We sell calf-rearing equipment to dairy farms through our dealer catalogue, and dealers keep asking for an automatic calf milk feeder: a cabinet that mixes milk from powder and warm water, and a stall beside it where one calf at a time walks in and sucks. I'm planning on 500 a year. One station should feed 25 calves at 8 litres a day each, at about 40 °C, from 50 kg of milk powder, topped up no more than once a day. Nobody should lift a sack above 1.3 m. It has to know each calf by its ISO 11784/11785 tag, take calves up to 320 mm across the shoulders, and leave the next calf a clean teat. The milk side gets a hot wash at 55 °C or more.

Calves are rough. Count on a 500 N butt at the teat and 200 N of chin on anything below it. Bedding builds up and calves grow, so the drinking height must follow by at least 130 mm. When the pen is mucked out with a loader, one person has to get the stall off the bedding without tools and with no more than 400 N of push. The pen's gates close up to the stall on both sides and need something to hang on. Keep the station within 1.8 m of pen front, the stall within 1.45 m of length, and no unit that gets carried in over 100 kg.

It stands in an unheated barn with ammonia, dust and hose water, on concrete. Electrics are to be IP44, on a 230 V, 16 A socket, drawing 3.4 kW at most in normal running. Water is up to 8 bar, G3/4 at the cabinet and G1/2 at the stall, and nothing may flow back into the mains. Waste goes to the farm's DN 75 floor drain.

The designer's answer:

**What a day of feeding asks for**

Twenty-five calves at 8 l make 200 l a day. At 150 g of powder a litre that is 30 kg, so a 50 kg hopper lasts more than a day. Warming 200 l by 32 K takes 7.4 kWh, or 2.5 hours of a 3 kW heater. Power at the moment of filling is the harder question. A flow heater at 5 l/min needs 5/60 × 4186 × 32 = 11 kW, which the socket can't give. So the cabinet stores hot water in a 12 l boiler. Its heater replaces 1.3 l/min, and portions are at most 1.2 l.

**Powder above, milk below**

A hopper beside the mixer would add its 548 mm to the pen front and pass 1.8 m. I stack them instead: mixing bowl at 355 mm, powder outlet at 574 mm, hopper above, filling rim at 1,140 mm. The trough is 546 × 381 mm inside with sides at 48 degrees, and holds about 89 l.

A bulkhead parts the wet front from the boiler and hopper behind. The control box hangs on its front, above the mixer and within reach of the doors, so it is welded and gasketed. The water spout ends 22 mm above the bowl's lid, and that air gap keeps milk out of the mains.

**Dosing and mixing**

A steel spiral, 44 mm across in a 47 mm tube, moves at most 52 cm³ a turn, so 180 g for a full portion takes a few seconds at 100 rpm. The worm gearmotor gives 4 N m, and 10 N m at its peak. A 20 mm crank on its second shaft end rocks a 40 mm lever on the agitator, which keeps powder from bridging without a second motor. At mid-stroke that doubles the torque to 8 N m. What packed powder really needs has to be measured.

The mixer blade is 63 mm across. With baffles and a power number near 1, it takes 1000 × 50³ × 0.063⁵ = 124 W at 3,000 rpm. That is 0.39 N m against the motor's rated 0.4 and peak 1.2, so direct drive is enough only if that power number holds. The torque has to be measured, and the speed cut if it is higher. Two 6000 bearings carry the shaft, and a leak hole lies between them and the face seal. Four wing nuts free the whole mixer for scrubbing.

**Getting the stall off the bedding**

Swinging it sideways like a gate drags its feet through bedding that has built up. Tipping it about a pipe at its front lifts the rear out at once and leaves the walls upright above the pivot. I choose tipping, through 90 degrees.

The stall weighs about 50 kg, with its centre some 0.39 m behind the pivot: 190 N m. Tipped, it lies past centre with about 220 N m, or 280 N m at full height. To slow its fall if someone lets go, the pivot blocks clamp the pipe: 2 blocks × 2 halves × 5.2 kN × 0.31 friction × 16.85 mm = 109 N m. The hardest push is bringing it back from full height: (280 + 110) / 1.2 m = 325 N. So the push needs no gas spring or motor. But the brake takes up only 109 of up to 280 N m, so a stall that is let go still falls. It needs a hydraulic damper that works both ways, sized for a greasy pipe that doesn't brake.

At the end of the travel, two steel fingers on the pipe meet the heads of the pivot lugs, 33 mm from the axis, with 4.2 kN each.

**Holding it down against a calf**

At full height the teat is 0.85 m above the pivot, so a 500 N butt makes 425 N m, more than the 190 N m of weight. Without a lock the calf tips the stall. A sprung 12 mm plunger enters an arm on the pipe 87 mm from the axis. It carries (425 − 190) / 0.087 = 2.7 kN, or 24 MPa in shear and, 6 mm out from its guide, 96 MPa in bending. Each 33.7 × 2.6 mm leg bends with 118 N m / 1,835 mm³ = 64 MPa.

**Walls, height and gates**

Inside, the stall is 360 mm wide, and 270 mm between the pads at the head. Solid 40 mm polypropylene walls would weigh 29 kg each. Two 2.5 mm skins on ribs weigh about 8 kg, and the hollow takes the rear legs and the tag reader's lead. The reader's 400 mm range spans the stall.

The front legs slide 150 mm in square uprights and are clamped by M10 bolts; a screw in a slot ends the travel. The rear legs follow in their own sleeves.

Gates can't hang on a stall that tips. Two separate 76 mm posts carry them, and stand more than 25 mm clear of the walls as these tip.

**Teat, prompting and drains**

The teat sits in a steel plate that turns on a 6 mm pin below it. A calf lifts it 15 degrees, and a magnet reaches a reed switch. A second 6 mm pin stops the lift and shares the butt; both stay under 10 MPa in shear. A push-in fork releases the teat without tools.

A hose pump on a branch works as a syringe between a check valve and a pinch valve. Two turns push about 10 ml of milk or wash water out at the teat. Two nozzles then spray the teat, and a bowl below catches the drips. Both drains pass through the stall's tray into hoses that bend as it tips.

**How the pieces are made at 500 a year**

- Cabinet shell, hopper and brackets are laser-cut and bent 304, 1.2 to 3 mm thick; the doors are punched. The floor pan and the hopper's back are 3 mm, because one stands on the legs and the other carries the auger drive.
- Stall frames are S235, welded and then hot-dip galvanised, so closed tubes get vent holes and threads are masked.
- Hood, top cover, hopper lid and drip bowl are vacuum-formed ASA. That asks for draft and generous radii, but only one-sided tools. The base rim is rotationally moulded.
- The hose pump's body, rotor and rollers and the hopper's bushes are machined acetal, which stands the wash water.

Motors, valves, heater, reader, plunger, hinges and teat are bought.

**Supply, cables and hoses**

The stall runs on 24 V only. One cable with supply and data, the milk hose and a water hose reach it; the cable's 1 m loop covers the 0.8 m that tipping needs. Opening the doors cuts mixer, auger and detergent pump through a relay. The heater has its own cut-out at 85 °C.

**Assembly and service**

The cabinet grows from the floor pan: legs, bulkhead, side walls, boiler, then the hopper lowered in with its drive. Mixer, outlet and control box follow from the front, then rear wall, doors and top; the doors drop onto their hinge pins, which the top cover would block. The stall starts with its anchored plate and clamped leg frame, then frame, walls, teat wall, valve deck and hood. Two wire catches open the hood, and the front panel then lifts out to show the pump.

**Check against the brief**

The model below doesn't yet have the damper, the tank and pump that the stall's water needs, the heating of the water lines or their stainless fittings. All of these hold up its release.

- Daily milk: met on heat and powder. Dose accuracy is to be tested, since run time alone sets the dose. So is the milk's warmth at the teat, as the water leaves the boiler at 42 °C.
- Powder: 50 kg fits at 0.56 kg/l or denser if it lies level to the rim, which the smaller filling hole hinders; of a lighter powder less fits, and 50 kg of it need a deeper hopper. The buyer has yet to name the density.
- Sack height: met, 1,140 mm. Calf width: met, 351 mm at the narrowest place for the shoulders, between the screw heads at the entry. Tag reading: to be tested in the steel frame.
- Clean teat: to be tested. Hot wash: boiler at 65 °C; the temperature at the teat is to be tested.
- Butt of 500 N: catch, legs and pins hold a single one by the sums above, with 96 MPa at most where the weakest of their steels yields at about 210. Fatigue of the leg welds has to be worked out; teat bracket, teat wall and floor anchors are to be tested. Chin load: to be tested.
- Height range: met, 150 mm.
- Clearing the stall: no tools, but missed on safety, as a stall that is let go falls. The damper's force, stroke and mounts have to be worked out. 325 N is an estimate without it, and it may add 75 N at most; the push is to be tested with it. Grease or water on the pipe weakens the brake.
- Gates: posts and clamps provided; the heaviest gate is to be tested.
- Pen front: met, 1,576 mm. Stall length: met, 1,311 mm. Heaviest unit: the cabinet, estimated at 80 kg and still to be weighed.
- Power: 3 kW of heat and 15 A at 24 V come to 3.4 kW with losses, the limit itself, so this isn't shown to be met. Auger starts and mixer peaks would briefly exceed it, so the control switches the heater off during these, and 28 A at 24 V then come to 0.75 kW with losses. It has to do the same whenever mixer or auger runs, which leaves about 3.1 kW, and while the spray water's pump runs.
- IP44: to be tested on the enclosures. The doors have 3 mm vent slots, so the shell itself doesn't reach it. So the main switch's contacts sit in a sealed housing of their own. Motors, valves and heater are bought at IP54 or better, as the crank leaves no room for a housing round the auger motor.
- Barn: ammonia can crack stressed brass, so reducer, relief valve and stall inlet have to change to stainless steel. Nothing in the model keeps the water lines from freezing; their heating has to be worked out.
- Water: connections met; reducer and stall valve are rated at 10 bar. Backflow: at the cabinet the air gap keeps milk out, and as boiler water could still run back if the mains fail during filling, the pressure reducer has a check valve. Missed at the stall: its spray line has no check valve, only nozzles in free air. Calves can lick these, and against that only an air gap counts, so the stall's inlet has to be fed by a pump from a tank that fills through one. Their size, place and supply have to be worked out. Drain: met, DN 75.

Two more points stay open. Tipped at full height, the stall reaches about 0.75 m further into the aisle than the cabinet, and we have to ask the buyer whether there is room. And most sheet pieces leave the laser or punch with square edges, which could cut where hands reach. So their drawings have to ask for an edge-rounding pass before bending, which is one more step.

design.py (build123d, millimetres) builds the pieces and their assembly, and ends with product, the parts list, where each made piece names the folder of its shop programs. Its other words: bodies: what moves as one, the first standing still; joins: how the copies of a body hold; joints: a tree, each at 0 in the pose drawn; stops: copies that meet at the end of a range; loops: pins that close a linkage; cables: drawn only; order: each copy with the way it comes from, and how far; show: about six seconds of the product at work; stands: false if it is held, hung or bolted down; mounted: what a wall, door or bench holds; carries: the load of its use; yearly: how many are made in a year; spec: the ratings, loads, sizes and flows of such a product; drives: what moves each axis. Part 1 of 5:

FILE: design.py
"""Automatic calf milk feeder: a mixing cabinet, and a drinking stall that tips up between two pen posts."""

import math
from collections import defaultdict
from contextlib import contextmanager
from functools import cache

from build123d import *
from build123d.topology.shape_core import SkipClean


def tan(degrees):
    return math.tan(math.radians(degrees))


def polar(radius, degrees, centre=(0, 0)):
    return centre[0] + radius * math.cos(math.radians(degrees)), centre[1] + radius * math.sin(math.radians(degrees))


def pairs(u, vs):
    """Places at plus and minus u, for each v."""
    return [(side * u, v) for v in vs for side in (-1, 1)]


# ---------------------------------------------------------------- Cabinet sizes: x from its middle, y from door to back, z from the floor
HALF, FRONT, BACK, SKIN = 305, -335, 322, 1.2
LEG_D, LEG_H, LEG_WALL, LEG_FOOT, SPACER_TUBE = 50, 92, 2, 4, (20, 4)
LEG_SPOTS = pairs(228, (-260, 278))
RIM_H, RIM_BELT, RIM_PROUD, RIM_TUCK, RIM_WIDTH, RIM_WALL = 39, 20, 10, 22, 132, 4
RIM_POCKETS, RIM_POCKET = pairs(300, (210, 270)), (11, 15, 3)  # under the flare, by the rear legs: radius, depth, corner
PAN_Z, PAN_T = LEG_H + RIM_H, 3
FLOOR = PAN_Z + PAN_T
FLANGE, FLANGE_SCREW = 28, 289
SIDE_STUDS = pairs(FLANGE_SCREW, (-215, -60, 110, 230))
REAR_SCREWS = pairs(FLANGE_SCREW, (260, 520, 780, 1040))
TOP_SCREWS = pairs(FLANGE_SCREW, (-120, 45, 210))
PORT_Z, PORT_TOP = 180, 235  # the pan's rear upstand carries the connections
MILK_PORT, STALL_PORT, WATER_PORT, MAINS_PORT = -130, -190, 110, 200
EARTH_STUDS, DOOR_EARTH, LUG_BARREL = [(-255, 715), (200, 715)], (232, 830), (22, 2.75)  # on the bulkhead and the doors

FILL_Z, SLOPE, KNEE_Y = 1120, 29, -186
FORMED, COVER_DRAFT, COVER_R, EAVES_R, SKIRT_Z = 3.5, 2, 7, 9, 1100
COVER_TOP = FILL_Z + FORMED
COVER_BASE, COVER_PROUD = 1010, 8.5
COLLAR, COLLAR_TOP, COLLAR_LAND = (262, -138, 226), 1140, 24  # half width, front, back
LID_Z, LID_H, LID_HALF, LID_FRONT, LID_R = 1125, 26, 316, -180, 40
RIDGE = [(168, -170, 290, 1142), (152, -163, 270, 1163), (82, -134, 200, 1202)]  # half width, front, back, height, inside the edge radius
RIDGE_R, LINER_T, GASKET_T = 8, 3, 6.4
LID_HINGES = (-240, -80, 80, 240)
FLAP_W, FLAP_FROM, FLAP_TO, FLAP_HINGES = 340, 38, 152, (-130, 130)  # measured down the slope
KEYPAD_AT, KEYPAD_WINDOW = 102, (220, 56)
KEYPAD_STUDS = pairs(122, (-28, 28))
HINGE_R, HINGE_LEAF, HINGE_T, HINGE_OPEN = 4, 20, 2, 100
HINGE_HOLES = pairs(12, (13,))

DOOR_R, DOOR_GAP, DOOR_RETURN, DOOR_UNDER, DOOR_OPEN = 60, 3, 12, 7.5, 120
HINGE_Y, BARREL_D, BARREL_H, BARREL_Z = -266, 10, 28, (230, 920)
FIELD_X, FIELD_Z, FIELD_R = 39, (226, 786), 45
VENT_L, VENT_W, VENT_WEB, VENT_PITCH, VENT_COLUMNS = 29, 3, 2.5, 8, 6
LOCK, LOCK_D, LOCK_HOLE = (45, 752), 62, 22.5
SWITCH, SWITCH_D, SWITCH_HOLE = (197, 939), 90, 22.5
DOOR_SENSOR, SENSOR_SIZE, SENSOR_HOLES = (17, 860), (26, 36, 9), [(7, -11), (7, 11)]  # the safety switch on the left door, its magnet on the right

# Everything from here to the stall lies behind the doors and walls
BULK_Y, BULK_T = -150, 1.5
BULK_STUDS = pairs(90, (BULK_Y - 16,)) + pairs(240, (BULK_Y - 16,))
AUGER_Z, AGITATOR_RISE = 574, 130
AGITATOR_Z = AUGER_Z + AGITATOR_RISE
HOPPER_HALF, HOPPER_ANGLE, TROUGH_R, HOPPER_BACK, HOPPER_PLATE = 274, 48, 25, 234, 3  # the back is a plate: it carries the drive
HOPPER_REAR = HOPPER_BACK + HOPPER_PLATE
HOPPER_STUDS = pairs(110, (735,)) + pairs(250, (1075,))  # they hold the bulkhead, at the lock and at its top
HOPPER_FRONT = BULK_Y + BULK_T + SKIN
GUARD_T, GUARD_HALF, GUARD_LAP, GUARD_SCREWS = 2, (208, 134), (24, 18), pairs(220, (-60, 148))
HOPPER_RIM = FILL_Z - GUARD_T - SKIN
TUBE_D, TUBE_WALL, TUBE_END = 50, 1.5, -215
OUTLET_HALF, OUTLET_HEIGHT, OUTLET_L, OUTLET_SET_BACK = 32, (-30, 40), 30, 0.5  # the heated block on the tube's end
SHUTTER_PIN, SHUTTER_PIN_DEPTH, SHUTTER_T, SHUTTER_OPEN, CARTRIDGE_AT, CARTRIDGE = (10, 34), 14, 1, 30, (22, 34), (6.5, 50)  # places: behind the mouth, over the axis
SPIRAL_WIRE, SPIRAL_R, SPIRAL_PITCH, SPIRAL_TURNS = 8, 18, 30, 14.25
JOURNAL, BUSH_BORE, BUSH_D, BUSH_SPIGOT, BUSH_FLANGE, BUSH_IN, BUSH_STUD = 16, 16.2, 52, 24, 6, 8, 19
BOW_D, BOW_R, BOW_W, BOW_UP, BOW_DOWN, BOW_Y = 6, 20, 120, 150, 90, (-60, 150)
BOW_HOLE = 7  # ISO 273 coarse: both legs of a bow go in as bent
BOW_X = (BOW_D - BOW_HOLE) / 2  # the set screws clamp the legs against the far side of their holes
DRIVE_Y, DRIVE_T, DRIVE_PIN_Y = 259, 2, 251
DRIVE_STUDS, DRIVE_SCREWS = pairs(62, (-25, 60)), pairs(14, (-30, 12))
MOTOR_SHAFT, SOCKET_DEPTH, CLIP_GROOVE, LEVER_Y, LEVER_T, CRANK_R, ROCKER_R = 8, 18, 1.35, 295, 8, 20, 40
KEEPER_STUDS, KEEPER_T, CAM_T = [(5, LOCK[1]), (32, LOCK[1])], 3, 4

MIXER_Y, MIXER_Z, BOWL_H, BOWL_NECK, BOWL_R, BOWL_T = -228, 355, 165, 18, (48, 68), 1
BOWL_LEAD, BOWL_FLARE = 3, 20  # the mouth leads the lid's O-ring in, as ISO 3601-2: length and angle
BAFFLE_Z, BAFFLE_W, BAFFLE_T = (24, 140), 12, 1.5  # three of them break the swirl, so that a portion stays down at the blade
BOWL_LID_R, BOWL_LID_T, BOWL_LID_PLUG, POWDER_HOLE, LID_SEAL = 82, 6, 12, 54, (131, 3)  # the seal is an O-ring
LID_GROOVE = (BOWL_R[1] - 0.8 * LID_SEAL[1], -8, -4)  # its root's radius, from, to
HUB_H, HUB_D, HUB_SPIGOT, HUB_FLANGE, BEARING_Z = 56, 60, 56, 78, (-27.7, -51.7)  # 0.3 of end play over the lantern's spigot
OUTLET_R, OUTLET_Z, SHELF_T, LANTERN_H, LANTERN_SPIGOT = 21, -11, 3, 44, (25.97, 22, 7)  # the spigot centres the motor in the hub's bearing seat
NEMA_23, LANTERN_BORE = pairs(23.57, (-23.57, 23.57)), 38.2  # NEMA 23 flange: holes 47.14 square, pilot 38.1
BLADE_Z, BLADE_FLAT, COUPLING_Z, COUPLING_FLAT, COUPLING_SCREWS = 14, 3.2, -94, (3.5, 13), (-88, -72)
SHELF_Z = MIXER_Z - HUB_H
MIXER_STUDS = pairs(52, (SHELF_Z - 25, SHELF_Z - 65))
SPOUT_Z, WATER_SPOUT, SOAP_SPOUT = 552, (-46, -214), (-44, -250)  # the water spout ends 22 over the bowl's lid: the air gap against backflow
ELECTRODE, HIGH_ELECTRODE, ELECTRODE_L = (40, -228), (38, -256), (166, 45)  # one ends 4 over the floor, with 25 ml left; the other stops the filling at 1.2 l
SPOUT_STUDS = [(-78, SPOUT_Z - 15), (-98, SPOUT_Z - 15)]
SOAP_PUMP, SOAP_SCREWS, CANISTER = (170, 480), pairs(36, (0,)), (160, -272)
BULK_PORTS = {"hot water": (-165, 640), "milk": (88, 185), "mains": (255, 690), "heater": (215, 640), "signals": (-140, 590), "drives": (-95, 572)}

BOILER, BOILER_D, BOILER_H, BOILER_T, BOILER_END, BOILER_Z, JACKET_T = (-135, 45), 250, 255, 1.5, 3, 160, 15  # 12.2 l
SHELL_GAP, JACKET_GAP, DIP_TUBE = 0.05, 0.5, (12, 1)  # the seams, in degrees
STAND_HALF, STAND_FOOT = (131, 141), 30
BOILER_STUDS = pairs(70, (-STAND_HALF[1] - 16, STAND_HALF[1] + 16))
BOILER_IN, BOILER_OUT, BOILER_PROBE, BOILER_RELIEF, BOILER_DRAIN = (60, 60), (-30, -85), (0, 0), (70, -40), (20, 90)
HEATER_AT, HEATER_L = (-92, 0), 230  # here the hopper's slope leaves 237 over its head: it lifts out, and leaves through the back
WELD_SOCKET, RELIEF_PORT = (26.4, 34), (65, 5)  # DIN 2986 G1/2; the relief valve's hose ends under the pan
HEATER_THREAD, HEATER_PITCH, HEATER_SEAL = 41.91, 2.309, (2, 1.6)  # G1 1/4; its gasket free and squeezed

BOX_HALF, BOX_Z, BOX_DEPTH, BOX_EAR, BOX_RETURN, BOX_FLANGE = 225, (800, 1036), 95, 26, 12, 22
BOX_STUDS = pairs(BOX_HALF + BOX_EAR / 2, (BOX_Z[0] + 35, BOX_Z[1] - 35))  # outside the sealed room
BOX_SCREWS = pairs(BOX_HALF - 10, (BOX_Z[0] + 35, BOX_Z[1] - 35))
BOARD, BOARD_SIZE, BOARD_T, STANDOFF = (-95, 870), (200, 90), 1.6, 8
BOARD_HOLES = [(x, y) for x in (-95, 0, 95) for y in (-40, 40)]
BOARD_PLUGS = {"keypad": -82, "meter": -66, "probe": -54, "valve": -43, "door": -31, "electrode": -16, "outlet": 10, "stall": 24, "soap": 38, "auger": 52, "mixer": 73}
BOARD_LEADS = {"keypad": 5, "meter": 4, "probe": 4, "valve": 4, "door": 4, "electrode": 4, "outlet": 4, "stall": 7, "soap": 4, "auger": 6, "mixer": 8}  # across
SUPPLY_PLUG, CONTACTOR_PLUG, PLUG_ROWS, PLUG_H = 34, -82, (-35, 34), 10  # all plugs stand upright, in a lower and an upper row
PLUG_PEGS = [(BOARD_PLUGS[name] + side * half, PLUG_ROWS[0] + rise) for name, half, rise in (("auger", 6.17, 3), ("mixer", 8.02, -3)) for side in (-1, 1)]  # Mega-Fit
POWER_UNIT, POWER_SIZE, POWER_STUDS, RAIL, RAIL_STUDS = (-81, 973), (237, 100, 41), (-112, 112), (115, 905), (-77, 77)
MAINS_GLANDS = {"switch": 70, "heater": 115, "mains": 160, "earth": EARTH_STUDS[1][0]}

# ---------------------------------------------------------------- Stall sizes: x from its middle, y and z as for the cabinet
STALL_X, PIVOT_Y, PIVOT_Z, TILT, LIFT = -738, 112, 62, 90, 150
PIPE_D, PIPE_WALL, TRACK = 33.7, 2.6, 200
PLATE_HALF, PLATE_Y, PLATE_T = 193, (42, 166), 6
PLATE_EAR = (110, 176, 216)  # behind each lug: from and to in x, and its end
ANCHORS, ANCHOR_HOLE = pairs(132, (58,)) + pairs(156, (178,)), 14  # size 10 concrete screws, 12.5 over the thread
BLOCK_X, BLOCK_W, BLOCK_TOP, BLOCK_DEPTH, BLOCK_BOLT, CAP_T = 163, 30, 40, 30, 30, 6
BLOCK_BORE, BLOCK_SPLIT, DISC_SPRINGS = PIPE_D + 0.2, 1, (20, 8.2, 2.2)  # the bore is the galvanised tube's: the halves stand apart, and clamp it
FINGER_X, FINGER_T, FINGER_REACH, CHEEK_X, ARM_X = 139, 8, 38, 128, 117
PLUNGER_AT, PLUNGER_PIN, PLUNGER_STROKE = (82, -28), 12, 15  # the safety catch, from the pivot's axis
SOCKET_Y, SOCKET_H, SOCKET_D, SOCKET_HOLES = 48, 64, (78, 84), (-17, 17)
HOSE_D, HOSE_SWAY = 28, (72, 84)  # the hoses hang from the tray, aside of the socket
DRAIN_STUB, STUB_REACH = (21.3, 2), 26

UPRIGHT, UPRIGHT_WALL, STALL_Z, UPRIGHT_TOP, CLAMP_Z, TIE_Z = 40, 2.5, 300, 722, 355, 636
TIE_SLEEVE = (12, 1.5)  # round the rail's upper screw
LIP_T, LIP_Y, LIP_Z = 4, (12, 45), (352, 690)  # inside the uprights: lip and rail take a wall's front edge between them
STOP_Z = 400  # a screw that runs in a slot of the leg and ends the lift
STOP_SLOT, STOP_SLOT_Z = (LIFT + 8, 7), STOP_Z + LIFT / 2 - 1
FACE_Y, INSIDE, OUTSIDE = PIVOT_Y - UPRIGHT / 2, TRACK - UPRIGHT / 2, TRACK + UPRIGHT / 2
WALL_FRONT, WALL_BACK, WALL_TOP, WALL_SKIN = PIVOT_Y + UPRIGHT / 2, 1315, 1010, 2.5
RIB_T, RIB_PITCH, RIB_MIDDLE, SHORT_RIB_FRONT, WALL_CAP = 12, 120, 675, 350, 20
RIB_Z = [RIB_MIDDLE + k * RIB_PITCH for k in range(-2, 3)]
RAIL_T, RAIL_TOP, RAIL_BOLT_Z, RAIL_BOLTS = 2.5, 347, 324, (204, 510, 670)
STRIP_T, STRIP_LEG, STRIP_Z, STRIP_SCREWS = 1, 25, (348, 1002), (-2 * RIB_PITCH, 2 * RIB_PITCH)
REAR_Y, REAR_D, REAR_WALL, SLEEVE_Z, SLEEVE_CLAMP, SADDLE_T = 590, 26.9, 2.3, 110, 150, 4
REAR_PUSHED = 0.6  # the clamp bolt pushes the leg across its sleeve
REAR_WAY, REAR_TOP = 29, RIB_Z[0] - RIB_T / 2  # the leg reaches up into the wall, to its lowest rib
TRAY_Z, TRAY_T, LIP_TOP = 303, 2.5, 338
PANEL_HALF, PANEL_T, TAB_Z = 170, 10, (530, 622)
BAND_Z, BAND_T, CATCH_X, CATCH_Z = 693, 4, 140, 700
CATCH_WIRE, CATCH_R, CATCH_BLOCK, CATCH_GROOVE, CATCH_HEEL = 4, 5, (36, 20, 8), (4.2, 4), (11, 0.5)
SEAT_Y, SEAT_Z, SEAT_ANGLE = 160, 724, 48  # where the hood's rim turns up the slant
HOOD_FRONT, HOOD_BACK, HOOD_TOP, HOOD_HALF, HOOD_LIP, HOOD_R, HOOD_DRAFT = 85, 433, 1080, 227.5, 235, 10, 2.5
HOOD_STEP, HOOD_INSET, HOOD_CROWN = (152, 174), 7, 253  # heights square to the slant
GRIP_HALF, GRIP_FRONT, GRIP_Z, GRIP_R, GRIP_BLEND = 70, 66, (756, 788), 8, 4  # tipped, its lip is 14 over the floor
HOOD_HINGES, BUTTON, LAMP = (-140, 0, 140), (0, 195), (165, 228)
POST_X, POST_Y, POST_D, POST_WALL, POST_H, POST_PLATE, POST_PLATE_T = 298, 495, 76.1, 2.9, 1205, (218, 518, 140), 8
GATE_CLAMPS, GATE_BAND, GATE_EAR, GATE_EYE = ((960, 1), (278, 1), (208, -1)), (4, 30), 53, (103, 44, 8)  # the hinge clamps of the pen's gates: height, and which way up

# Everything from here on lies between the stall's walls
TEAT_WALL, TEAT_WALL_T, TEAT_WALL_KNEE = 283, 1.5, 850
TEAT_WALL_SCREWS, TEAT_WALL_FOOT = RIB_Z[:3], pairs(110, (328,))
BRIDGE_T, BRIDGE_FOOT, BRIDGE_SHELF, BRIDGE_SCREWS, BRIDGE_BOLTS = 3, 62, (170, 26), (18, 34, 50), pairs(45, (1045,)) + pairs(150, (1045,))
HOSE_GUARD, HOSE_GUARD_Z, HOSE_GUARD_SCREWS = (80, 104), (345, 560), pairs(93, (380, 495))
TEAT_PIVOT, TEAT_SLANT, TEAT_LIFT, TEAT_AT = (232, 738), 30, 15, 36
HOLDER_HALF, HOLDER_FACE, HOLDER_TOP, HOLDER_T, MAGNET_AT = 28, 12, 68, 2, (1, 55)
SLIDE_RODS, SLIDE_ROD_D, SLIDE_T, TEAT_SEAT = [(-5, 12), (-5, 60)], 4, 4, 5  # the slide squeezes the teat's flange down to the seat
WINDOW_Z, WINDOW = 755, (38, 56)
BRACKET_SCREWS, NOZZLES = pairs(17, (708, 822)), pairs(54, (815,))
SHROUD_DEPTH, SALIVA_Z, SALIVA_DRAIN, SALIVA_DEPTH, SALIVA_DRAFT = 100, 645, 56, 70, 4
SALIVA_SCREWS = pairs(70, (SALIVA_Z - 14,)) + pairs(30, (SALIVA_Z - 42,))
ANTENNA_Y, ANTENNA_Z, ANTENNA_SIZE, ANTENNA_RISE = 525, RIB_MIDDLE, (260, 520), 45
ANTENNA_SCREWS = pairs(120, (-2 * RIB_PITCH, 0, 2 * RIB_PITCH))
ANTENNA_DISHES, ANTENNA_LEAD = (75, 130, 185), [(y, RIB_MIDDLE - RIB_PITCH / 2) for y in (228, 495)]  # its lead runs inside the hollow wall, between these holes
DECK_Y, DECK_T, DECK_HALF, DECK_Z = 200, 1.5, 125, (470, 680)
DECK_SCREWS = pairs(DECK_HALF + 16, (490, 660))
PUMP, PUMP_SIZE, PUMP_DEPTH, RACE_R, ROLLER_D = (84, 545), 80, 26, 30, 16
PUMP_SCREWS, PUMP_MOTOR_SCREWS = pairs(31, (-35, 35)), pairs(14, (0,))
SILICONE_D, SILICONE_BORE, PINCHED = 9.5, 6.4, 2.6  # pinched: its two walls, squeezed by a sixth
ROLLER_R, PINCH_STROKE = RACE_R - PINCHED - ROLLER_D / 2, SILICONE_D - PINCHED
LINE_Y, PINCH_Z, PINCH_TUBE_L, LINK_TUBE_L, SPRAY_VALVE = DECK_Y - 14, 640, 115, 30, (-75, 560)
TEE_Z, BARB_D = PUMP[1] + RACE_R - SILICONE_D / 2, SILICONE_BORE + 0.6
CASE, CASE_SIZE = (-121, 775), (106, 126, 50)
CASE_SCREWS, CASE_LID_SCREWS = pairs(30, (-55, 55)), pairs(46, (-56, 56))
STALL_BOARD_SIZE, STALL_BOARD_HOLES = (90, 92), pairs(40, (-20, 41))
STALL_PLUGS, STALL_PLUG_ROW = {"antenna": -37, "supply": -21, "hood": -5, "spray": 7, "pinch": 16, "pump": 27, "reed": 37}, -36  # upright, under the lid
STALL_LEADS = {"antenna": 4, "supply": BOARD_LEADS["stall"], "hood": 4, "spray": 3, "pinch": 3, "pump": 4, "reed": 3}
TRAY_PORTS = {"milk": (150, 235), "supply": (150, 200), "water": (SPRAY_VALVE[0], 180)}


# ---------------------------------------------------------------- Sketches and features that many pieces use
X, Y, Z = Vector(1, 0, 0), Vector(0, 1, 0), Vector(0, 0, 1)
VIEWS = {"x": (Plane.YZ, X), "y": (Plane.XZ, Y), "z": (Plane.XY, Z)}
CUT, KEEP = Mode.SUBTRACT, Mode.INTERSECT


def outline(*corners):
    """A polygon; a third number rounds that corner."""
    points = [c[:2] for c in corners]
    clockwise = sum(a[0] * b[1] - a[1] * b[0] for a, b in zip(points, points[1:] + points[:1])) < 0
    with BuildSketch() as s:
        Polygon(*(points[::-1] if clockwise else points), align=None)
        for c in corners:
            if len(c) > 2 and c[2]:
                fillet(s.vertices().sort_by_distance((*c[:2], 0))[0], c[2])
    return s.sketch


def mirrored(*corners):
    """A polygon that is symmetric about u = 0, from its right half."""
    return outline(*corners, *[(-c[0], *c[1:]) for c in corners[::-1] if c[0]])


def rect(u0, u1, v0, v1, r=0):
    return outline((u0, v0, r), (u1, v0, r), (u1, v1, r), (u0, v1, r))


def discs(d, spots=((0, 0),)):
    with BuildSketch() as s:
        with Locations(*spots):
            Circle(d / 2)
    return s.sketch


def slots(length, width, spots, angle=0):
    with BuildSketch() as s:
        with Locations(*spots):
            SlotOverall(length, width, rotation=angle)
    return s.sketch


def hexagon(across_flats, at=(0, 0)):
    return outline(*[polar(across_flats / math.sqrt(3), a, at) for a in range(0, 360, 60)])


def folded(path, t, radii=None):
    """The section of a bent sheet: path runs along one face, the metal lies to its left; inside radii are t unless given."""
    near = [Vector(*p) for p in path]
    ways = [(b - a).normalized() for a, b in zip(near, near[1:])]
    left = [Vector(-w.Y, w.X) for w in ways]
    far = [p + (m + n) * (t / (1 + m.dot(n))) for p, m, n in zip(near, left[:1] + left, left + left[-1:])]
    bends = [(r + t, r) if a.cross(b).Z > 0 else (r, r + t) for a, b, r in zip(ways, ways[1:], radii or [t] * len(path))]
    bends = [(0, 0), *bends, (0, 0)]
    return outline(*[(p.X, p.Y, r[0]) for p, r in zip(near, bends)], *[(p.X, p.Y, r[1]) for p, r in zip(far, bends)][::-1])


def prism(sketch, axis, start, end, mode=Mode.ADD):
    """Extrudes a sketch along x (drawn in y, z), y (in x, z) or z (in x, y)."""
    plane, way = VIEWS[axis]
    extrude(Pos(way * min(start, end)) * plane.location * sketch, amount=abs(end - start), dir=way, mode=mode)


def holes(d, spots, axis, start, end):
    prism(discs(d, spots), axis, start, end, CUT)


def rod(d, axis, start, end, at=(0, 0), mode=Mode.ADD):
    prism(discs(d, [at]), axis, start, end, mode)


def turned(*profile, mode=Mode.ADD):
    """Revolves a profile of (radius, z) about z."""
    revolve(Plane.XZ.location * outline(*profile), axis=Axis.Z, mode=mode)


def softened(points, radius):
    """The convex body round the points, with all edges of that radius."""
    with BuildPart() as p:
        ConvexPolyhedron(points, align=None)
        offset(amount=radius, kind=Kind.ARC)
    return p.part


def bent_rod(points, radius, d, bore=0):
    with BuildPart() as p:
        with BuildLine() as path:
            FilletPolyline(*points, radius=radius)
        with BuildSketch(Plane(points[0], z_dir=Vector(points[1]) - Vector(points[0]))):
            Circle(d / 2)
            if bore:
                Circle(bore / 2, mode=CUT)
        sweep(path=path.wire())
    return p.part


def tube(d, wall, length):
    with BuildPart() as p:
        rod(d, "z", 0, length)
        rod(d - 2 * wall, "z", 0, length, mode=CUT)
    return p.part


def other_hand(part):
    with BuildPart() as p:
        add(part)
        mirror(about=Plane.YZ, mode=Mode.REPLACE)
    return p.part


def aim(point, way=Z, x=None):
    """A place at the point, with the piece's z along way."""
    way = Vector(way)
    return Plane(point, x_dir=x or (Y if abs(way.normalized().X) > 0.9 else X), z_dir=way).location


def moved(spots, centre):
    return [(u + centre[0], v + centre[1]) for u, v in spots]


# ================================================================ Cabinet: base and shell
def plan(proud, rear_r):
    """The cabinet's outline from above, so much proud of its walls."""
    return mirrored((HALF + proud, FRONT - proud, DOOR_R + proud), (HALF + proud, BACK + proud, rear_r))


@cache
def make_leg():
    return tube(LEG_D, LEG_WALL, LEG_H - LEG_FOOT - 3)


@cache
def make_leg_plug():
    r = LEG_D / 2
    with BuildPart() as p:
        turned((5, -11.5), (5.5, -12), (r - LEG_WALL - 1.1, -12), (r - LEG_WALL - 0.1, -11), (r - LEG_WALL - 0.1, -3), (r, -3), (r, -0.5), (r - 0.5, 0), (5.5, 0), (5, -0.5))
    return p.part


@cache
def make_leg_spacer():  # takes the bolt's load off the hollow rim
    return tube(*SPACER_TUBE, RIM_H)


@cache
def rim_body(inset):
    """The bullnosed base ring, so far inside its skin."""
    belt, lean = RIM_BELT, 0.6
    flare = inset * math.hypot(1, RIM_TUCK / belt)
    rows = [(-10, RIM_TUCK * 1.5 + flare), (belt, flare), (belt + 40, flare - 2 * RIM_TUCK)]
    with BuildPart() as p:
        loft([Plane.XY.offset(z) * plan(RIM_PROUD - back, 42 - back) for z, back in rows], ruled=True)
        prism(plan(RIM_PROUD - lean - inset, 42 - lean - inset), "z", inset, RIM_H - inset, KEEP)
        fillet([e for e in p.edges() if e.bounding_box().size.Z < 0.01], 9 - inset)
        window = RIM_WIDTH - RIM_PROUD - inset
        before = p.edges()
        prism(rect(window - HALF, HALF - window, FRONT + window, BACK - window, 40 + inset), "z", -1, RIM_H + 1, CUT)
        fillet([e for e in p.edges(Select.NEW) if e.bounding_box().size.Z < 0.01], 9 - inset)
        r, depth, corner = [size + inset for size in RIM_POCKET]
        with BuildPart(mode=Mode.PRIVATE) as pocket:
            turned((0, 0), (r + 2, 0), (r, depth, corner), (0, depth))
        with Locations(*RIM_POCKETS):
            add(pocket.part, mode=CUT)
    return p.part


@cache
def make_base_rim():
    with BuildPart() as p:
        add(rim_body(0))
        add(rim_body(RIM_WALL), mode=CUT)
        holes(SPACER_TUBE[0] + 0.5, LEG_SPOTS, "z", -1, RIM_H + 1)
    return p.part


@cache
def make_floor_pan():
    back = BACK - SKIN
    with BuildPart() as p:
        prism(mirrored((HALF - 1, FRONT + 1, DOOR_R - 1), (HALF - 1, back - 2 * PAN_T, 20)), "z", PAN_Z, FLOOR)
        prism(folded([(back - 20, PAN_Z), (back, PAN_Z), (back, PORT_TOP)], PAN_T), "x", -272, 272)
        holes(11, LEG_SPOTS, "z", PAN_Z, FLOOR)
        holes(5, SIDE_STUDS + BULK_STUDS + moved(BOILER_STUDS, BOILER), "z", PAN_Z, FLOOR)
        holes(10, [(0, MIXER_Y + 40)], "z", PAN_Z, FLOOR)  # drains the wet side
        holes(WELD_SOCKET[0] + 4, moved([BOILER_DRAIN], BOILER), "z", PAN_Z, FLOOR)
        holes(14, [RELIEF_PORT], "z", PAN_Z, FLOOR)
        for x, d in ((MILK_PORT, 20), (STALL_PORT, 16.2), (WATER_PORT, 27), (MAINS_PORT, 16.2)):
            holes(d, [(x, PORT_Z)], "y", back - PAN_T, back)
    return p.part


@cache
def make_right_wall():
    b, back, top_front = 2 * SKIN, BACK - SKIN, KNEE_Y + 6
    low_top = HOPPER_RIM - b - (top_front - HINGE_Y - b) * tan(SLOPE)
    with BuildPart() as p:
        prism(outline((HINGE_Y + b, FLOOR + b), (back - b, FLOOR + b), (back - b, HOPPER_RIM - b), (top_front, HOPPER_RIM - b), (HINGE_Y + b, low_top)), "x", HALF - SKIN, HALF)
        prism(folded([(HALF - 20, HINGE_Y), (HALF, HINGE_Y), (HALF, HINGE_Y + 10)], SKIN), "z", FLOOR + b, low_top)
        prism(folded([(HALF, back - 10), (HALF, back), (HALF - FLANGE, back)], SKIN), "z", FLOOR + b, HOPPER_RIM - b)
        prism(folded([(HALF - FLANGE, FLOOR), (HALF, FLOOR), (HALF, FLOOR + 10)], SKIN), "y", HINGE_Y + b, back - b)
        prism(folded([(HALF, HOPPER_RIM - 10), (HALF, HOPPER_RIM), (HALF - FLANGE, HOPPER_RIM)], SKIN), "y", top_front, back - b)
        holes(6, SIDE_STUDS, "z", FLOOR, FLOOR + SKIN)
        holes(6.4, TOP_SCREWS, "z", HOPPER_RIM - SKIN, HOPPER_RIM)
        holes(6.4, REAR_SCREWS, "y", back - SKIN, back)
    return p.part


@cache
def make_left_wall():
    return other_hand(make_right_wall())


@cache
def make_rear_wall():
    with BuildPart() as p:
        prism(folded([(BACK, PORT_TOP - 20), (BACK, SKIRT_Z + 4), (BACK - 20, SKIRT_Z + 4)], SKIN), "x", -272, 272)
        prism(rect(4 - HALF, HALF - 4, PORT_TOP - 20, SKIRT_Z + 4 - 2 * SKIN, 3), "y", BACK - SKIN, BACK)
        holes(6, REAR_SCREWS, "y", BACK - SKIN, BACK)
    return p.part


@cache
def make_bulkhead():  # parts the wet front from the dry back
    edge, back, top = HALF - SKIN - 0.2, BULK_Y + BULK_T, HOPPER_RIM - 20
    with BuildPart() as p:
        prism(folded([(edge, BULK_Y - 20), (edge, back), (-edge, back), (-edge, BULK_Y - 20)], BULK_T), "z", FLOOR + 22, top)
        prism(folded([(BULK_Y - FLANGE, FLOOR), (back, FLOOR), (back, top + 16)], BULK_T), "x", -272, 272)
        holes(6, BULK_STUDS, "z", FLOOR, FLOOR + BULK_T)
        holes(5, MIXER_STUDS + SPOUT_STUDS + KEEPER_STUDS + BOX_STUDS + EARTH_STUDS, "y", BULK_Y, back)
        holes(6.5, HOPPER_STUDS, "y", BULK_Y, back)
        holes(TUBE_D + 2, [(0, AUGER_Z)], "y", BULK_Y, back)
        holes(BUSH_D + 6, [(0, AGITATOR_Z)], "y", BULK_Y, back)
        holes(28, BULK_PORTS.values(), "y", BULK_Y, back)
        holes(40, [SOAP_PUMP], "y", BULK_Y, back)
        holes(5.4, moved(SOAP_SCREWS, SOAP_PUMP), "y", BULK_Y, back)
    return p.part


# ---------------------------------------------------------------- Doors
def skirt_at(y):
    """The height of the top cover's lower edge."""
    return SKIRT_Z - max(KNEE_Y - y, 0) * tan(SLOPE)


def vent_slots(clear_of=None):
    """The fly shield: (middle x, z, length) of each slot, in a field with round corners."""
    x0, x1 = FIELD_X, FIELD_X + VENT_COLUMNS * (VENT_L + VENT_WEB) - VENT_WEB
    found = []
    for z in range(FIELD_Z[0], FIELD_Z[1] + 1, VENT_PITCH):
        rise = max(FIELD_Z[0] + FIELD_R - 3 - z, z - FIELD_Z[1] + FIELD_R - 3, 0)
        tuck = round(FIELD_R - math.sqrt(FIELD_R**2 - rise**2))
        left, right = x0 + tuck, x1 - tuck
        if clear_of and z > clear_of[1] - LOCK_D * 0.7:
            left = max(left, round(clear_of[0] + math.sqrt((LOCK_D * 0.7) ** 2 - max(clear_of[1] - z, 0) ** 2)))
        for column in range(VENT_COLUMNS):
            a = x0 + column * (VENT_L + VENT_WEB)
            a, b = max(a, left), min(a + VENT_L, right)
            if b - a >= 10:
                found.append(((a + b) / 2, z, b - a))
    return found


@cache
def vent(length):
    with BuildPart() as p:
        prism(slots(length, VENT_W, [(0, 0)]), "y", -1, SKIN + 1)
    return p.part.solid()


def door_leaf(lip):
    """A right-hand door with its wrapped corner; lip: it reaches behind the other door."""
    edge, y = DOOR_GAP / 2, FRONT + DOOR_RETURN
    path = [(-14, y), (edge, y)] if lip else [(edge, y)]
    path += [(edge, FRONT), (HALF, FRONT), (HALF, HINGE_Y - 1)]
    top = [(at, skirt_at(at) - DOOR_UNDER) for at in (HINGE_Y, FRONT + 3)]
    with BuildPart() as p:
        prism(folded(path, SKIN, [SKIN] * (len(path) - 3) + [DOOR_R - SKIN]), "z", FLOOR + DOOR_GAP, SKIRT_Z)
        prism(outline(*top, (FRONT - 5, top[1][1]), (FRONT - 5, SKIRT_Z), (HINGE_Y, SKIRT_Z)), "x", HALF - DOOR_R, HALF + 1, CUT)
        prism(rect(FRONT - 5, HINGE_Y, top[1][1], SKIRT_Z), "x", -20, HALF - DOOR_R, CUT)
    return p.part


def perforated(leaf, side, clear_of=None):
    with SkipClean():
        return leaf.cut(*[Pos(side * x, FRONT, z) * vent(length) for x, z, length in vent_slots(clear_of)])


@cache
def make_right_door():
    with BuildPart() as p:
        add(door_leaf(lip=False))
        holes(LOCK_HOLE, [LOCK], "y", FRONT, FRONT + SKIN)
        holes(SWITCH_HOLE, [SWITCH], "y", FRONT, FRONT + SKIN)
    return perforated(p.part, 1, clear_of=LOCK)


@cache
def make_left_door():
    return perforated(other_hand(door_leaf(lip=True)), -1)


@cache
def make_lock_keeper():  # stops both doors and takes the lock's cam
    stop = FRONT + DOOR_RETURN + SKIN
    with BuildPart() as p:
        prism(folded([(44, BULK_Y), (-18, BULK_Y), (-18, stop), (14, stop)], KEEPER_T), "z", LOCK[1] - 20, LOCK[1] + 20)
        holes(6, KEEPER_STUDS, "y", BULK_Y - KEEPER_T, BULK_Y)
    return p.part


@cache
def make_lock_cam():
    with BuildPart() as p:
        prism(slots(62, 18, [(-22, 0)]), "z", 0, CAM_T)
        prism(rect(-4.1, 4.1, -4.1, 4.1), "z", 0, CAM_T, CUT)
    return p.part


# ---------------------------------------------------------------- Top cover, flap and lid
ON_SLOPE = Pos(0, KNEE_Y, COVER_TOP) * Rot(SLOPE, 0, 0)  # z = 0 on the cover's slope, which runs down along -y
LID_HINGE_Z = LID_Z - 1
LID_BACK = BACK + COVER_PROUD - (LID_Z - COVER_BASE) * tan(COVER_DRAFT)
ON_BACK = Pos(0, LID_BACK, LID_Z) * Rot(COVER_DRAFT - 90, 0, 0) * Pos(0, LID_Z - LID_HINGE_Z, 0)  # z = 0 on the back of cover and lid; -y runs up


def under_slope(knee_z, lift=0):
    """Side view of all that lies under a level top that slopes down at the front."""
    knee = KNEE_Y - lift * tan(SLOPE / 2)
    return outline((-400, 900), (400, 900), (400, knee_z + lift), (knee, knee_z + lift), (-400, knee_z + lift - (knee + 400) * tan(SLOPE)))


@cache
def cover_form(inset):
    """The top cover on its forming tool; inset = FORMED is the tool."""
    half, front, back = COLLAR
    with BuildPart() as p:
        extrude(Plane.XY.offset(COVER_BASE) * plan(COVER_PROUD - inset, 14 - inset), amount=130, taper=COVER_DRAFT)
        prism(under_slope(COVER_TOP, -inset), "x", -400, 400, KEEP)
        fillet([e for f in p.faces() if f.normal_at().Z > 0.5 for e in f.edges()], EAVES_R - inset)
        with BuildPart() as collar:
            extrude(Plane.XY.offset(SKIRT_Z + 10) * rect(inset - half - 2, half + 2 - inset, front - 2 + inset, back + 2 - inset, 40 - inset), amount=COLLAR_TOP - SKIRT_Z - 10 - inset, taper=5)
            fillet(collar.faces().sort_by(Axis.Z)[-1].edges(), COVER_R - inset)
        prism(under_slope(SKIRT_Z, FORMED - inset), "x", -400, 400)
    return p.part


def cover_edge():
    proud = [COVER_PROUD + 1 - (skirt_at(y) - COVER_BASE) * tan(COVER_DRAFT) for y in (FRONT, BACK)]
    return mirrored((HALF + proud[0], FRONT - proud[0], DOOR_R + proud[0]), (HALF + proud[1], KNEE_Y), (HALF + proud[1], BACK + proud[1], 11))


def fill_opening(grow=0):
    half, front, back = COLLAR
    land = COLLAR_LAND - grow
    return rect(land - half, half - land, front + land, back - land, 16 + grow)


def keypad_window():
    y = [(ON_SLOPE * Pos(0, -KEYPAD_AT + side * KEYPAD_WINDOW[1] / 2, 0)).position.Y for side in (-1, 1)]
    return rect(-KEYPAD_WINDOW[0] / 2, KEYPAD_WINDOW[0] / 2, *y, 5)


def hinge_holes(place, xs, side):
    """Where the rivets of hinges stand whose axis is the place's x; side 1 is the fixed leaf."""
    return [place * Pos(x + u, side * v, 0) for x in xs for u, v in HINGE_HOLES]


def keypad_studs():
    return [ON_SLOPE * Pos(x, y - KEYPAD_AT, 0) for x, y in KEYPAD_STUDS]


def drilled(places, d, depth=12):
    with Locations(*places):
        Cylinder(d / 2, depth, mode=CUT)


@cache
def make_top_cover():
    with BuildPart() as p:
        add(cover_form(0))
        add(cover_form(FORMED), mode=CUT)
        prism(cover_edge(), "z", 900, 1200, KEEP)
        prism(fill_opening(), "z", FILL_Z, 1200, CUT)
        prism(keypad_window(), "z", 1000, 1200, CUT)
        holes(6, TOP_SCREWS, "z", FILL_Z - 1, COVER_TOP + 1)
        drilled(hinge_holes(ON_BACK, LID_HINGES, 1) + hinge_holes(ON_SLOPE * Pos(0, -FLAP_FROM, 0), FLAP_HINGES, 1), 4.1)
        drilled(keypad_studs(), 4.5)
    return p.part


@cache
def make_flap():
    with BuildPart() as p:
        prism(folded([(-9, HINGE_T + SKIN), (FLAP_FROM - FLAP_TO + 12, HINGE_T + SKIN), (FLAP_FROM - FLAP_TO, HINGE_T + SKIN + 4)], SKIN), "x", -FLAP_W / 2, FLAP_W / 2)
    return p.part


@cache
def lid_form(inset):
    """The lid on its forming tool, from z = 0 at its lower edge."""
    past = 10 + inset
    grow = past * tan(COVER_DRAFT) - inset
    with BuildPart() as p:
        edge = mirrored((LID_HALF + grow, LID_FRONT - grow, LID_R + grow), (LID_HALF + grow, LID_BACK + grow, 14 + grow))
        extrude(Plane.XY.offset(-past) * edge, amount=LID_H - inset + past, taper=COVER_DRAFT)
        fillet(p.faces().sort_by(Axis.Z)[-1].edges(), COVER_R - inset)
        add(softened([(side * half, y, z - LID_Z) for half, *ends, z in RIDGE for y in ends for side in (-1, 1)], RIDGE_R - inset))
    return p.part


@cache
def make_lid():
    with BuildPart() as p:
        add(lid_form(0))
        add(lid_form(FORMED), mode=CUT)
        split(bisect_by=Plane.XY)
        drilled(hinge_holes(Pos(0, 0, -LID_Z) * ON_BACK, LID_HINGES, -1), 4.1)
    return p.part


@cache
def make_lid_liner():  # closes the ridge from below, so that the gasket seals all round
    with BuildPart() as p:
        prism(rect(20 - LID_HALF, LID_HALF - 20, LID_FRONT + 12, LID_BACK - 14, 30), "z", 0, LINER_T)
    return p.part


@cache
def make_lid_gasket():  # soft and narrow, so that the lid squeezes it by 30 %
    with BuildPart() as p:
        prism(fill_opening(11), "z", 0, GASKET_T)
        prism(fill_opening(4), "z", 0, GASKET_T, CUT)
    return p.part


# ================================================================ Cabinet: powder side
TROUGH_APEX = AUGER_Z - (TROUGH_R + SKIN) / math.cos(math.radians(HOPPER_ANGLE))
TROUGH_KNEE = TROUGH_APEX + HOPPER_HALF * tan(HOPPER_ANGLE)
BUSH_STUDS = pairs(BUSH_STUD, (0,))
GUARD_Y = (COLLAR[1] + COLLAR[2]) / 2


@cache
def make_hopper_trough():
    right = [(HOPPER_HALF, TROUGH_KNEE), (HOPPER_HALF, HOPPER_RIM), (HALF - 6, HOPPER_RIM)]
    with BuildPart() as p:
        prism(folded([(-x, z) for x, z in right[::-1]] + [(0, TROUGH_APEX)] + right, SKIN, [SKIN, SKIN, TROUGH_R, SKIN, SKIN]), "y", HOPPER_FRONT, HOPPER_BACK)
        holes(6, TOP_SCREWS, "z", HOPPER_RIM, HOPPER_RIM + SKIN)
    return p.part


@cache
def make_hopper_front():
    half = HOPPER_HALF + 2
    with BuildPart() as p:
        prism(mirrored((0, TROUGH_APEX - 6, TROUGH_R + 5), (half, TROUGH_KNEE - 4), (half, HOPPER_RIM + SKIN)), "y", HOPPER_FRONT - SKIN, HOPPER_FRONT)
        holes(TUBE_D - 2 * TUBE_WALL, [(0, AUGER_Z)], "y", HOPPER_FRONT - SKIN, HOPPER_FRONT)
        holes(BUSH_SPIGOT + 0.2, [(0, AGITATOR_Z)], "y", HOPPER_FRONT - SKIN, HOPPER_FRONT)
        holes(5, moved(BUSH_STUDS, (0, AGITATOR_Z)) + HOPPER_STUDS, "y", HOPPER_FRONT - SKIN, HOPPER_FRONT)
    return p.part


@cache
def make_hopper_back():
    half, apron = HOPPER_HALF + 2, 76
    with BuildPart() as p:
        prism(mirrored((apron, AUGER_Z - 40, 5), (apron, TROUGH_APEX - 6 + apron * tan(HOPPER_ANGLE)), (half, TROUGH_KNEE - 4), (half, HOPPER_RIM + SKIN)), "y", HOPPER_BACK, HOPPER_REAR)
        holes(BUSH_SPIGOT + 0.2, [(0, AUGER_Z), (0, AGITATOR_Z)], "y", HOPPER_BACK, HOPPER_REAR)
        holes(5, moved(BUSH_STUDS + DRIVE_STUDS, (0, AUGER_Z)) + moved(BUSH_STUDS, (0, AGITATOR_Z)), "y", HOPPER_BACK, HOPPER_REAR)
    return p.part


@cache
def make_guard_frame():
    half, deep = GUARD_HALF
    with BuildPart() as p:
        prism(rect(6 - HALF, HALF - 6, HOPPER_FRONT - SKIN, HOPPER_REAR, 5), "z", 0, GUARD_T)
        prism(rect(-half, half, GUARD_Y - deep, GUARD_Y + deep, 10), "z", 0, GUARD_T, CUT)
        holes(6, TOP_SCREWS, "z", 0, GUARD_T)
        holes(6.4, GUARD_SCREWS, "z", 0, GUARD_T)
    return p.part


@cache
def make_hopper_guard():
    """Slots of 20, over 200 above the agitator: ISO 13857. Unscrewed, it lifts out through the filling hole."""
    half, deep = [size + lap for size, lap in zip(GUARD_HALF, GUARD_LAP)]
    with BuildPart() as p:
        prism(rect(-half, half, GUARD_Y - deep, GUARD_Y + deep, 14), "z", 0, GUARD_T)
        prism(slots(128, 20, [(26 * k, GUARD_Y + side * 68) for k in range(-7, 8) for side in (-1, 1)], 90), "z", 0, GUARD_T, CUT)
        holes(6, GUARD_SCREWS, "z", 0, GUARD_T)
    return p.part


@cache
def make_auger_tube():
    return tube(TUBE_D, TUBE_WALL, HOPPER_FRONT - SKIN - TUBE_END)


@cache
def make_outlet_block():
    """y = 0 at the tube's mouth, z = 0 on its axis. It keeps the mouth above the dew point, and carries the shutter."""
    front, back, (bore, length) = OUTLET_SET_BACK, OUTLET_SET_BACK + OUTLET_L, CARTRIDGE
    with BuildPart() as p:
        prism(rect(-OUTLET_HALF, OUTLET_HALF, *OUTLET_HEIGHT), "y", front, back)
        holes(TUBE_D + 0.2, [(0, 0)], "y", front, back)
        holes(bore + 0.1, [CARTRIDGE_AT], "x", -OUTLET_HALF, length + 1 - OUTLET_HALF)
        holes(5, [((front + back) / 2, 0)], "x", 0, OUTLET_HALF)
        for side in (-1, 1):
            holes(3, [SHUTTER_PIN], "x", side * (OUTLET_HALF - SHUTTER_PIN_DEPTH), side * OUTLET_HALF)
    return p.part


@cache
def make_outlet_shutter():
    """It hangs in front of its pins, so its weight shuts it on the mouth; the powder pushes it open."""
    t, out, (y, z), r = SHUTTER_T, OUTLET_HALF + 0.4 + SHUTTER_T, SHUTTER_PIN, TUBE_D / 2 + 2
    with BuildPart() as p:
        prism(folded([(-out, y + 5), (-out, -t), (out, -t), (out, y + 5)], t), "z", z - 18, z - 3)
        prism(mirrored((r, -r, r - 1), (r, z - 18)), "y", -t, 0)
        for side in (-1, 1):
            prism(outline((y - 5, z - 3), (y + 5, z - 3), (y + 5, z + 5, 4), (y - 5, z + 5, 4)), "x", side * (out - t), side * out)
        holes(3.3, [SHUTTER_PIN], "x", -out, out)
    return p.part


@cache
def make_auger_spiral():
    with BuildPart() as p:
        with BuildLine():
            coil = Helix(SPIRAL_PITCH, SPIRAL_PITCH * SPIRAL_TURNS, SPIRAL_R)
        with BuildSketch(Plane.XZ), Locations((SPIRAL_R, 0)):
            Circle(SPIRAL_WIRE / 2)
        sweep(path=coil, is_frenet=True)
    return p.part


@cache
def make_auger_stub():
    """Along z from the shoulder: the boss that the spiral is welded on, then the journal with the motor's socket."""
    boss, r, end, pin = SPIRAL_R - SPIRAL_WIRE / 2, JOURNAL / 2, DRIVE_Y - 1 - STUB_Y, DRIVE_PIN_Y - STUB_Y
    with BuildPart() as p:
        turned((0, -42), (boss - 4, -42), (boss - 0.05, -38), (boss - 0.05, -0.5), (boss - 0.55, 0), (r, 0), (r, end - 0.8), (r - 0.8, end),
               (MOTOR_SHAFT / 2 + 0.5, end), (MOTOR_SHAFT / 2, end - 0.5), (MOTOR_SHAFT / 2, end - SOCKET_DEPTH), (0, end - SOCKET_DEPTH - 2.4))
        holes(3, [(0, pin)], "y", -r - 1, r + 1)
    return p.part


@cache
def make_bush():
    r, out, spigot = BUSH_BORE / 2, BUSH_D / 2, BUSH_SPIGOT / 2
    with BuildPart() as p:
        turned((r + 0.5, -BUSH_IN), (spigot - 0.8, -BUSH_IN), (spigot, 0.8 - BUSH_IN), (spigot, 0), (out, 0), (out, BUSH_FLANGE - 0.5), (out - 0.5, BUSH_FLANGE),
               (r + 0.5, BUSH_FLANGE), (r, BUSH_FLANGE - 0.5), (r, 0.5 - BUSH_IN))
        holes(5.5, BUSH_STUDS, "z", 0, BUSH_FLANGE)
    return p.part


STUB_Y = HOPPER_REAR - BUSH_IN - 0.7
CLIP_Y = (HOPPER_FRONT - SKIN - BUSH_FLANGE - 2.1, HOPPER_REAR + BUSH_FLANGE + 0.8)  # end play for the welded hopper


@cache
def make_agitator_shaft():
    """Its z is the cabinet's y."""
    r, a, b = JOURNAL / 2, CLIP_Y[0] - 5, LEVER_Y + LEVER_T
    grooves = [point for y in CLIP_Y for point in ((r, y), (6, y), (6, y + CLIP_GROOVE), (r, y + CLIP_GROOVE))]  # DIN 6799 12
    with BuildPart() as p:
        turned((0, a), (r - 0.8, a), (r, a + 0.8), *grooves, (r, b - 0.8), (r - 0.8, b), (0, b))
        tines = [y + side * BOW_W / 2 for y in BOW_Y for side in (-1, 1)]
        holes(BOW_HOLE, [(0, y) for y in tines], "y", -r - 1, r + 1)
        holes(5, [(0, y) for y in tines], "x", 0, r + 1)
        holes(4, [(0, LEVER_Y + LEVER_T / 2)], "y", -r - 1, r + 1)
    return p.part

BOW_PATH = [(0, -BOW_W / 2, -BOW_DOWN), (0, -BOW_W / 2, BOW_UP), (0, BOW_W / 2, BOW_UP), (0, BOW_W / 2, -BOW_DOWN)]


@cache
def make_agitator_bow():
    return bent_rod(BOW_PATH, BOW_R, BOW_D)


@cache
def make_drive_bracket():
    """About the auger's axis; y is the cabinet's."""
    foot, face = HOPPER_REAR + DRIVE_T, DRIVE_Y + DRIVE_T
    with BuildPart() as p:
        prism(folded([(74, foot), (48, foot), (48, face), (-48, face), (-48, foot), (-74, foot)], DRIVE_T), "z", -40, DRIVE_STUDS[-1][1] + 11)
        holes(6, DRIVE_STUDS, "y", foot - DRIVE_T, foot)
        holes(4.5, DRIVE_SCREWS, "y", DRIVE_Y, face)
        holes(14, [(0, 0)], "y", DRIVE_Y, face)
    return p.part


def lever(hub, bore, reach):
    with BuildPart() as p:
        with BuildSketch():
            Circle(hub / 2)
            SlotCenterPoint((reach / 2, 0), (0, 0), 16)
            fillet([v for v in vertices() if abs(math.hypot(v.X, v.Y) - hub / 2) < 0.01 and abs(v.Y) > 1], 6)
        extrude(amount=LEVER_T)
        holes(bore, [(0, 0)], "z", 0, LEVER_T)
        holes(6, [(reach, 0)], "z", 0, LEVER_T)
    return p.part


@cache
def make_crank():
    with BuildPart() as p:
        add(lever(24, MOTOR_SHAFT, CRANK_R))
        holes(3, [(0, LEVER_T / 2)], "y", -13, 13)
    return p.part


@cache
def make_rocker():
    with BuildPart() as p:
        add(lever(30, JOURNAL, ROCKER_R))
        holes(4, [(0, LEVER_T / 2)], "y", -16, 16)
    return p.part


# ================================================================ Cabinet: mixer; z = 0 under the bowl
def bowl_mandrel():
    """The bowl's inside, from the hub's hole to the neck that takes the lid and its flared mouth, and its corner radii."""
    neck = [(BOWL_R[1], BOWL_H - BOWL_NECK), (BOWL_R[1], BOWL_H - BOWL_LEAD), (BOWL_R[1] + BOWL_LEAD * tan(BOWL_FLARE), BOWL_H)]
    return [(HUB_SPIGOT / 2 + 0.1, BOWL_T), (BOWL_R[0], BOWL_T), *neck], (12, 30, 2)


@cache
def make_mixer_bowl():
    path, corners = bowl_mandrel()
    with BuildPart() as p:
        revolve(Plane.XZ.location * folded(path[::-1], BOWL_T, corners[::-1]), axis=Axis.Z)
    return p.part


@cache
def make_bowl_baffle():
    low, high = BAFFLE_Z
    foot, top = [BOWL_R[0] + (BOWL_R[1] - BOWL_R[0]) * (z - BOWL_T) / (BOWL_H - BOWL_NECK - BOWL_T) for z in BAFFLE_Z]
    with BuildPart() as p:
        prism(outline((foot, low), (top, high), (top - BAFFLE_W, high, 6), (foot - BAFFLE_W, low, 6)), "y", -BAFFLE_T / 2, BAFFLE_T / 2)
    return p.part


@cache
def make_bowl_lid():
    """z = 0 on the rim. It pulls off by hand; its flat lies at the bulkhead, and keeps its holes under the spouts."""
    plug, (root, low, high), mouth, t = BOWL_R[1] - 0.35, LID_GROOVE, POWDER_HOLE / 2, BOWL_LID_T
    with BuildPart() as p:
        turned((mouth, -BOWL_LID_PLUG), (plug - 1, -BOWL_LID_PLUG), (plug, 1 - BOWL_LID_PLUG), (plug, low), (root, low), (root, high), (plug, high), (plug, 0),
               (BOWL_LID_R, 0), (BOWL_LID_R, t), (mouth + 3, t), (mouth, 0))
        prism(rect(-BOWL_LID_R, BOWL_LID_R, BULK_Y - MIXER_Y - 1, BOWL_LID_R + 1), "z", 0, t, CUT)
        for d, spots in ((16, [WATER_SPOUT]), (12, [SOAP_SPOUT]), (8, [ELECTRODE, HIGH_ELECTRODE])):
            holes(d, moved(spots, (0, -MIXER_Y)), "z", -BOWL_LID_PLUG, t)
    return p.part


@cache
def make_mixer_hub():
    r, spigot, flange = HUB_D / 2, HUB_SPIGOT / 2, HUB_FLANGE / 2
    with BuildPart() as p:
        turned((12.5, BOWL_T), (spigot, BOWL_T), (spigot, 0), (r, 0), (r, 8 - HUB_H), (flange - 0.5, 8 - HUB_H), (flange, 7.5 - HUB_H), (flange, 0.5 - HUB_H), (flange - 0.5, -HUB_H),
               (13.5, -HUB_H), (12.995, 0.5 - HUB_H), (12.995, BEARING_Z[0] + 8), (10, BEARING_Z[0] + 8), (10, -6), (12, -6), (12, BOWL_T - 0.5))  # seats of the 6000 bearings, 26 K7, and of the face seal
        holes(4, NEMA_23, "z", -HUB_H, 8 - HUB_H)
        holes(7, [(-OUTLET_R, 0)], "z", OUTLET_Z - 4, BOWL_T)
        holes(7, [(0, OUTLET_Z)], "x", -OUTLET_R, -r)
        holes(10, [(0, OUTLET_Z)], "x", 4 - r, -r)
        with Locations(aim((5.5 - r, 0, OUTLET_Z), X)):
            Cone(5, 0, 3, mode=CUT)
        holes(4, [(0, -14)], "x", 0, r)  # leak hole between seal and bearings
    return p.part


@cache
def make_mixer_shaft():
    top, low, end = BEARING_Z[0], BEARING_Z[1] + 8, COUPLING_Z + 15
    with BuildPart() as p:
        turned((0, end), (3.5, end), (3.98, end + 0.5), (3.98, -HUB_H - 1), (4.5, -HUB_H - 1), (5, -HUB_H - 0.5), (5, low), (6.5, low), (6.5, top), (5, top), (5, BLADE_Z - 0.5), (4.5, BLADE_Z),
               (4, BLADE_Z), (4, BLADE_Z + 1.8), (2.3, BLADE_Z + 1.8), (2.3, BLADE_Z + 3.8), (3, BLADE_Z + 3.8), (3, BLADE_Z + 8), (2.3, BLADE_Z + 8.7), (0, BLADE_Z + 8.7))
        prism(rect(BLADE_FLAT, 6, -6, 6), "z", BLADE_Z, BLADE_Z + 1.8, CUT)  # flat for the blade
        prism(rect(COUPLING_FLAT[0], 6, -6, 6), "z", end, end + COUPLING_FLAT[1], CUT)  # flat for the coupling's screw
    return p.part


@cache
def make_mixer_blade():  # 63 across: between baffles it takes the motor's 126 W at 3000 rpm
    with BuildPart() as p:
        prism(folded([polar(15, 145, (-18, 0)), (-18, 0), (18, 0), polar(15, 35, (18, 0))], 2), "y", -9, 9)
        with BuildSketch():
            Circle(4.1)
            add(rect(BLADE_FLAT + 0.1, 6, -6, 6), mode=CUT)
        extrude(amount=2, mode=CUT)
    return p.part


@cache
def make_mixer_shelf():
    """About the mixer's axis; z = 0 on its top."""
    wall = BULK_Y - MIXER_Y
    with BuildPart() as p:
        prism(folded([(wall, -82), (wall, 0), (-44, 0)], SHELF_T), "x", -66, 66)
        for side in (-1, 1):
            prism(outline((side * 67, 30), (side * 67, -45), (side * 30, -45)), "z", -SHELF_T, 0, CUT)
        holes(LANTERN_SPIGOT[0] + 0.33, [(0, 0)], "z", -SHELF_T, 0)
        holes(4.5, NEMA_23, "z", -SHELF_T, 0)
        holes(6, moved(MIXER_STUDS, (0, -SHELF_Z)), "y", wall - SHELF_T, wall)
    return p.part


@cache
def make_motor_lantern():
    r, bore = HUB_FLANGE / 2, LANTERN_BORE / 2
    spigot, clear, end = LANTERN_SPIGOT[0] / 2, LANTERN_SPIGOT[1] / 2, LANTERN_H + LANTERN_SPIGOT[2]
    with BuildPart() as p:
        turned((bore + 0.5, 0), (r - 0.5, 0), (r, 0.5), (r, LANTERN_H - 0.5), (r - 0.5, LANTERN_H), (spigot, LANTERN_H), (spigot, end - 0.5), (spigot - 0.5, end),
               (clear, end), (clear, LANTERN_H - 4), (bore, LANTERN_H - 4), (bore, 0.5))
        holes(4.5, NEMA_23, "z", 0, LANTERN_H)
        holes(12, [(0, z + HUB_H + SHELF_T + LANTERN_H) for z in COUPLING_SCREWS], "x", 0, r)
    return p.part


@cache
def make_hose_nipple():
    """For 7 and 8 mm hose at under 0.5 bar: a shank to weld in, a collar, a bead."""
    with BuildPart() as p:
        turned((3, -4), (4.6, -4), (4.95, -3.6), (4.95, 0), (7, 0), (7, 3), (4, 3), (4, 17), (4.6, 17), (4.6, 18), (3.8, 23), (3, 23))
    return p.part


@cache
def make_spout_bracket():
    with BuildPart() as p:
        prism(folded([(BULK_Y, SPOUT_Z - 24), (BULK_Y, SPOUT_Z), (SOAP_SPOUT[1] - 14, SPOUT_Z)], 2), "x", -108, -OUTLET_HALF - 3)
        prism(outline((-109, BULK_Y - 20), (-62, SOAP_SPOUT[1] - 15), (-109, SOAP_SPOUT[1] - 15)), "z", SPOUT_Z - 2, SPOUT_Z, CUT)
        holes(10.1, [WATER_SPOUT], "z", SPOUT_Z - 2, SPOUT_Z)
        holes(10, [SOAP_SPOUT], "z", SPOUT_Z - 2, SPOUT_Z)
        holes(6, SPOUT_STUDS, "y", BULK_Y - 2, BULK_Y)
    return p.part


# ================================================================ Cabinet: boiler, open to the mixer and so under 0.2 bar; its ends bear 1 bar, and a valve opens at 0.5
@cache
def make_boiler_stand():
    """Its top is the boiler's bottom, z = 0."""
    drop, t, (half, leg) = FLOOR - BOILER_Z, BOILER_END, STAND_HALF
    with BuildPart() as p:
        prism(folded([(-leg - STAND_FOOT, drop), (-leg, drop), (-leg, -t), (leg, -t), (leg, drop), (leg + STAND_FOOT, drop)], t), "x", -half, half)
        holes(6, BOILER_STUDS, "z", drop, drop + t)
        holes(18, [BOILER_DRAIN], "z", -t, 0)
    return p.part


def rolled(d, t, height, gap):
    with BuildPart() as p:
        add(tube(d, t, height))
        prism(outline((0, 0), polar(d, gap / 2), polar(d, -gap / 2)), "z", 0, height, CUT)
    return p.part


@cache
def make_boiler_shell():
    return rolled(BOILER_D, BOILER_T, BOILER_H, SHELL_GAP)


@cache
def make_boiler_jacket():
    return rolled(BOILER_D + 2 * JACKET_T, JACKET_T, BOILER_H, JACKET_GAP)
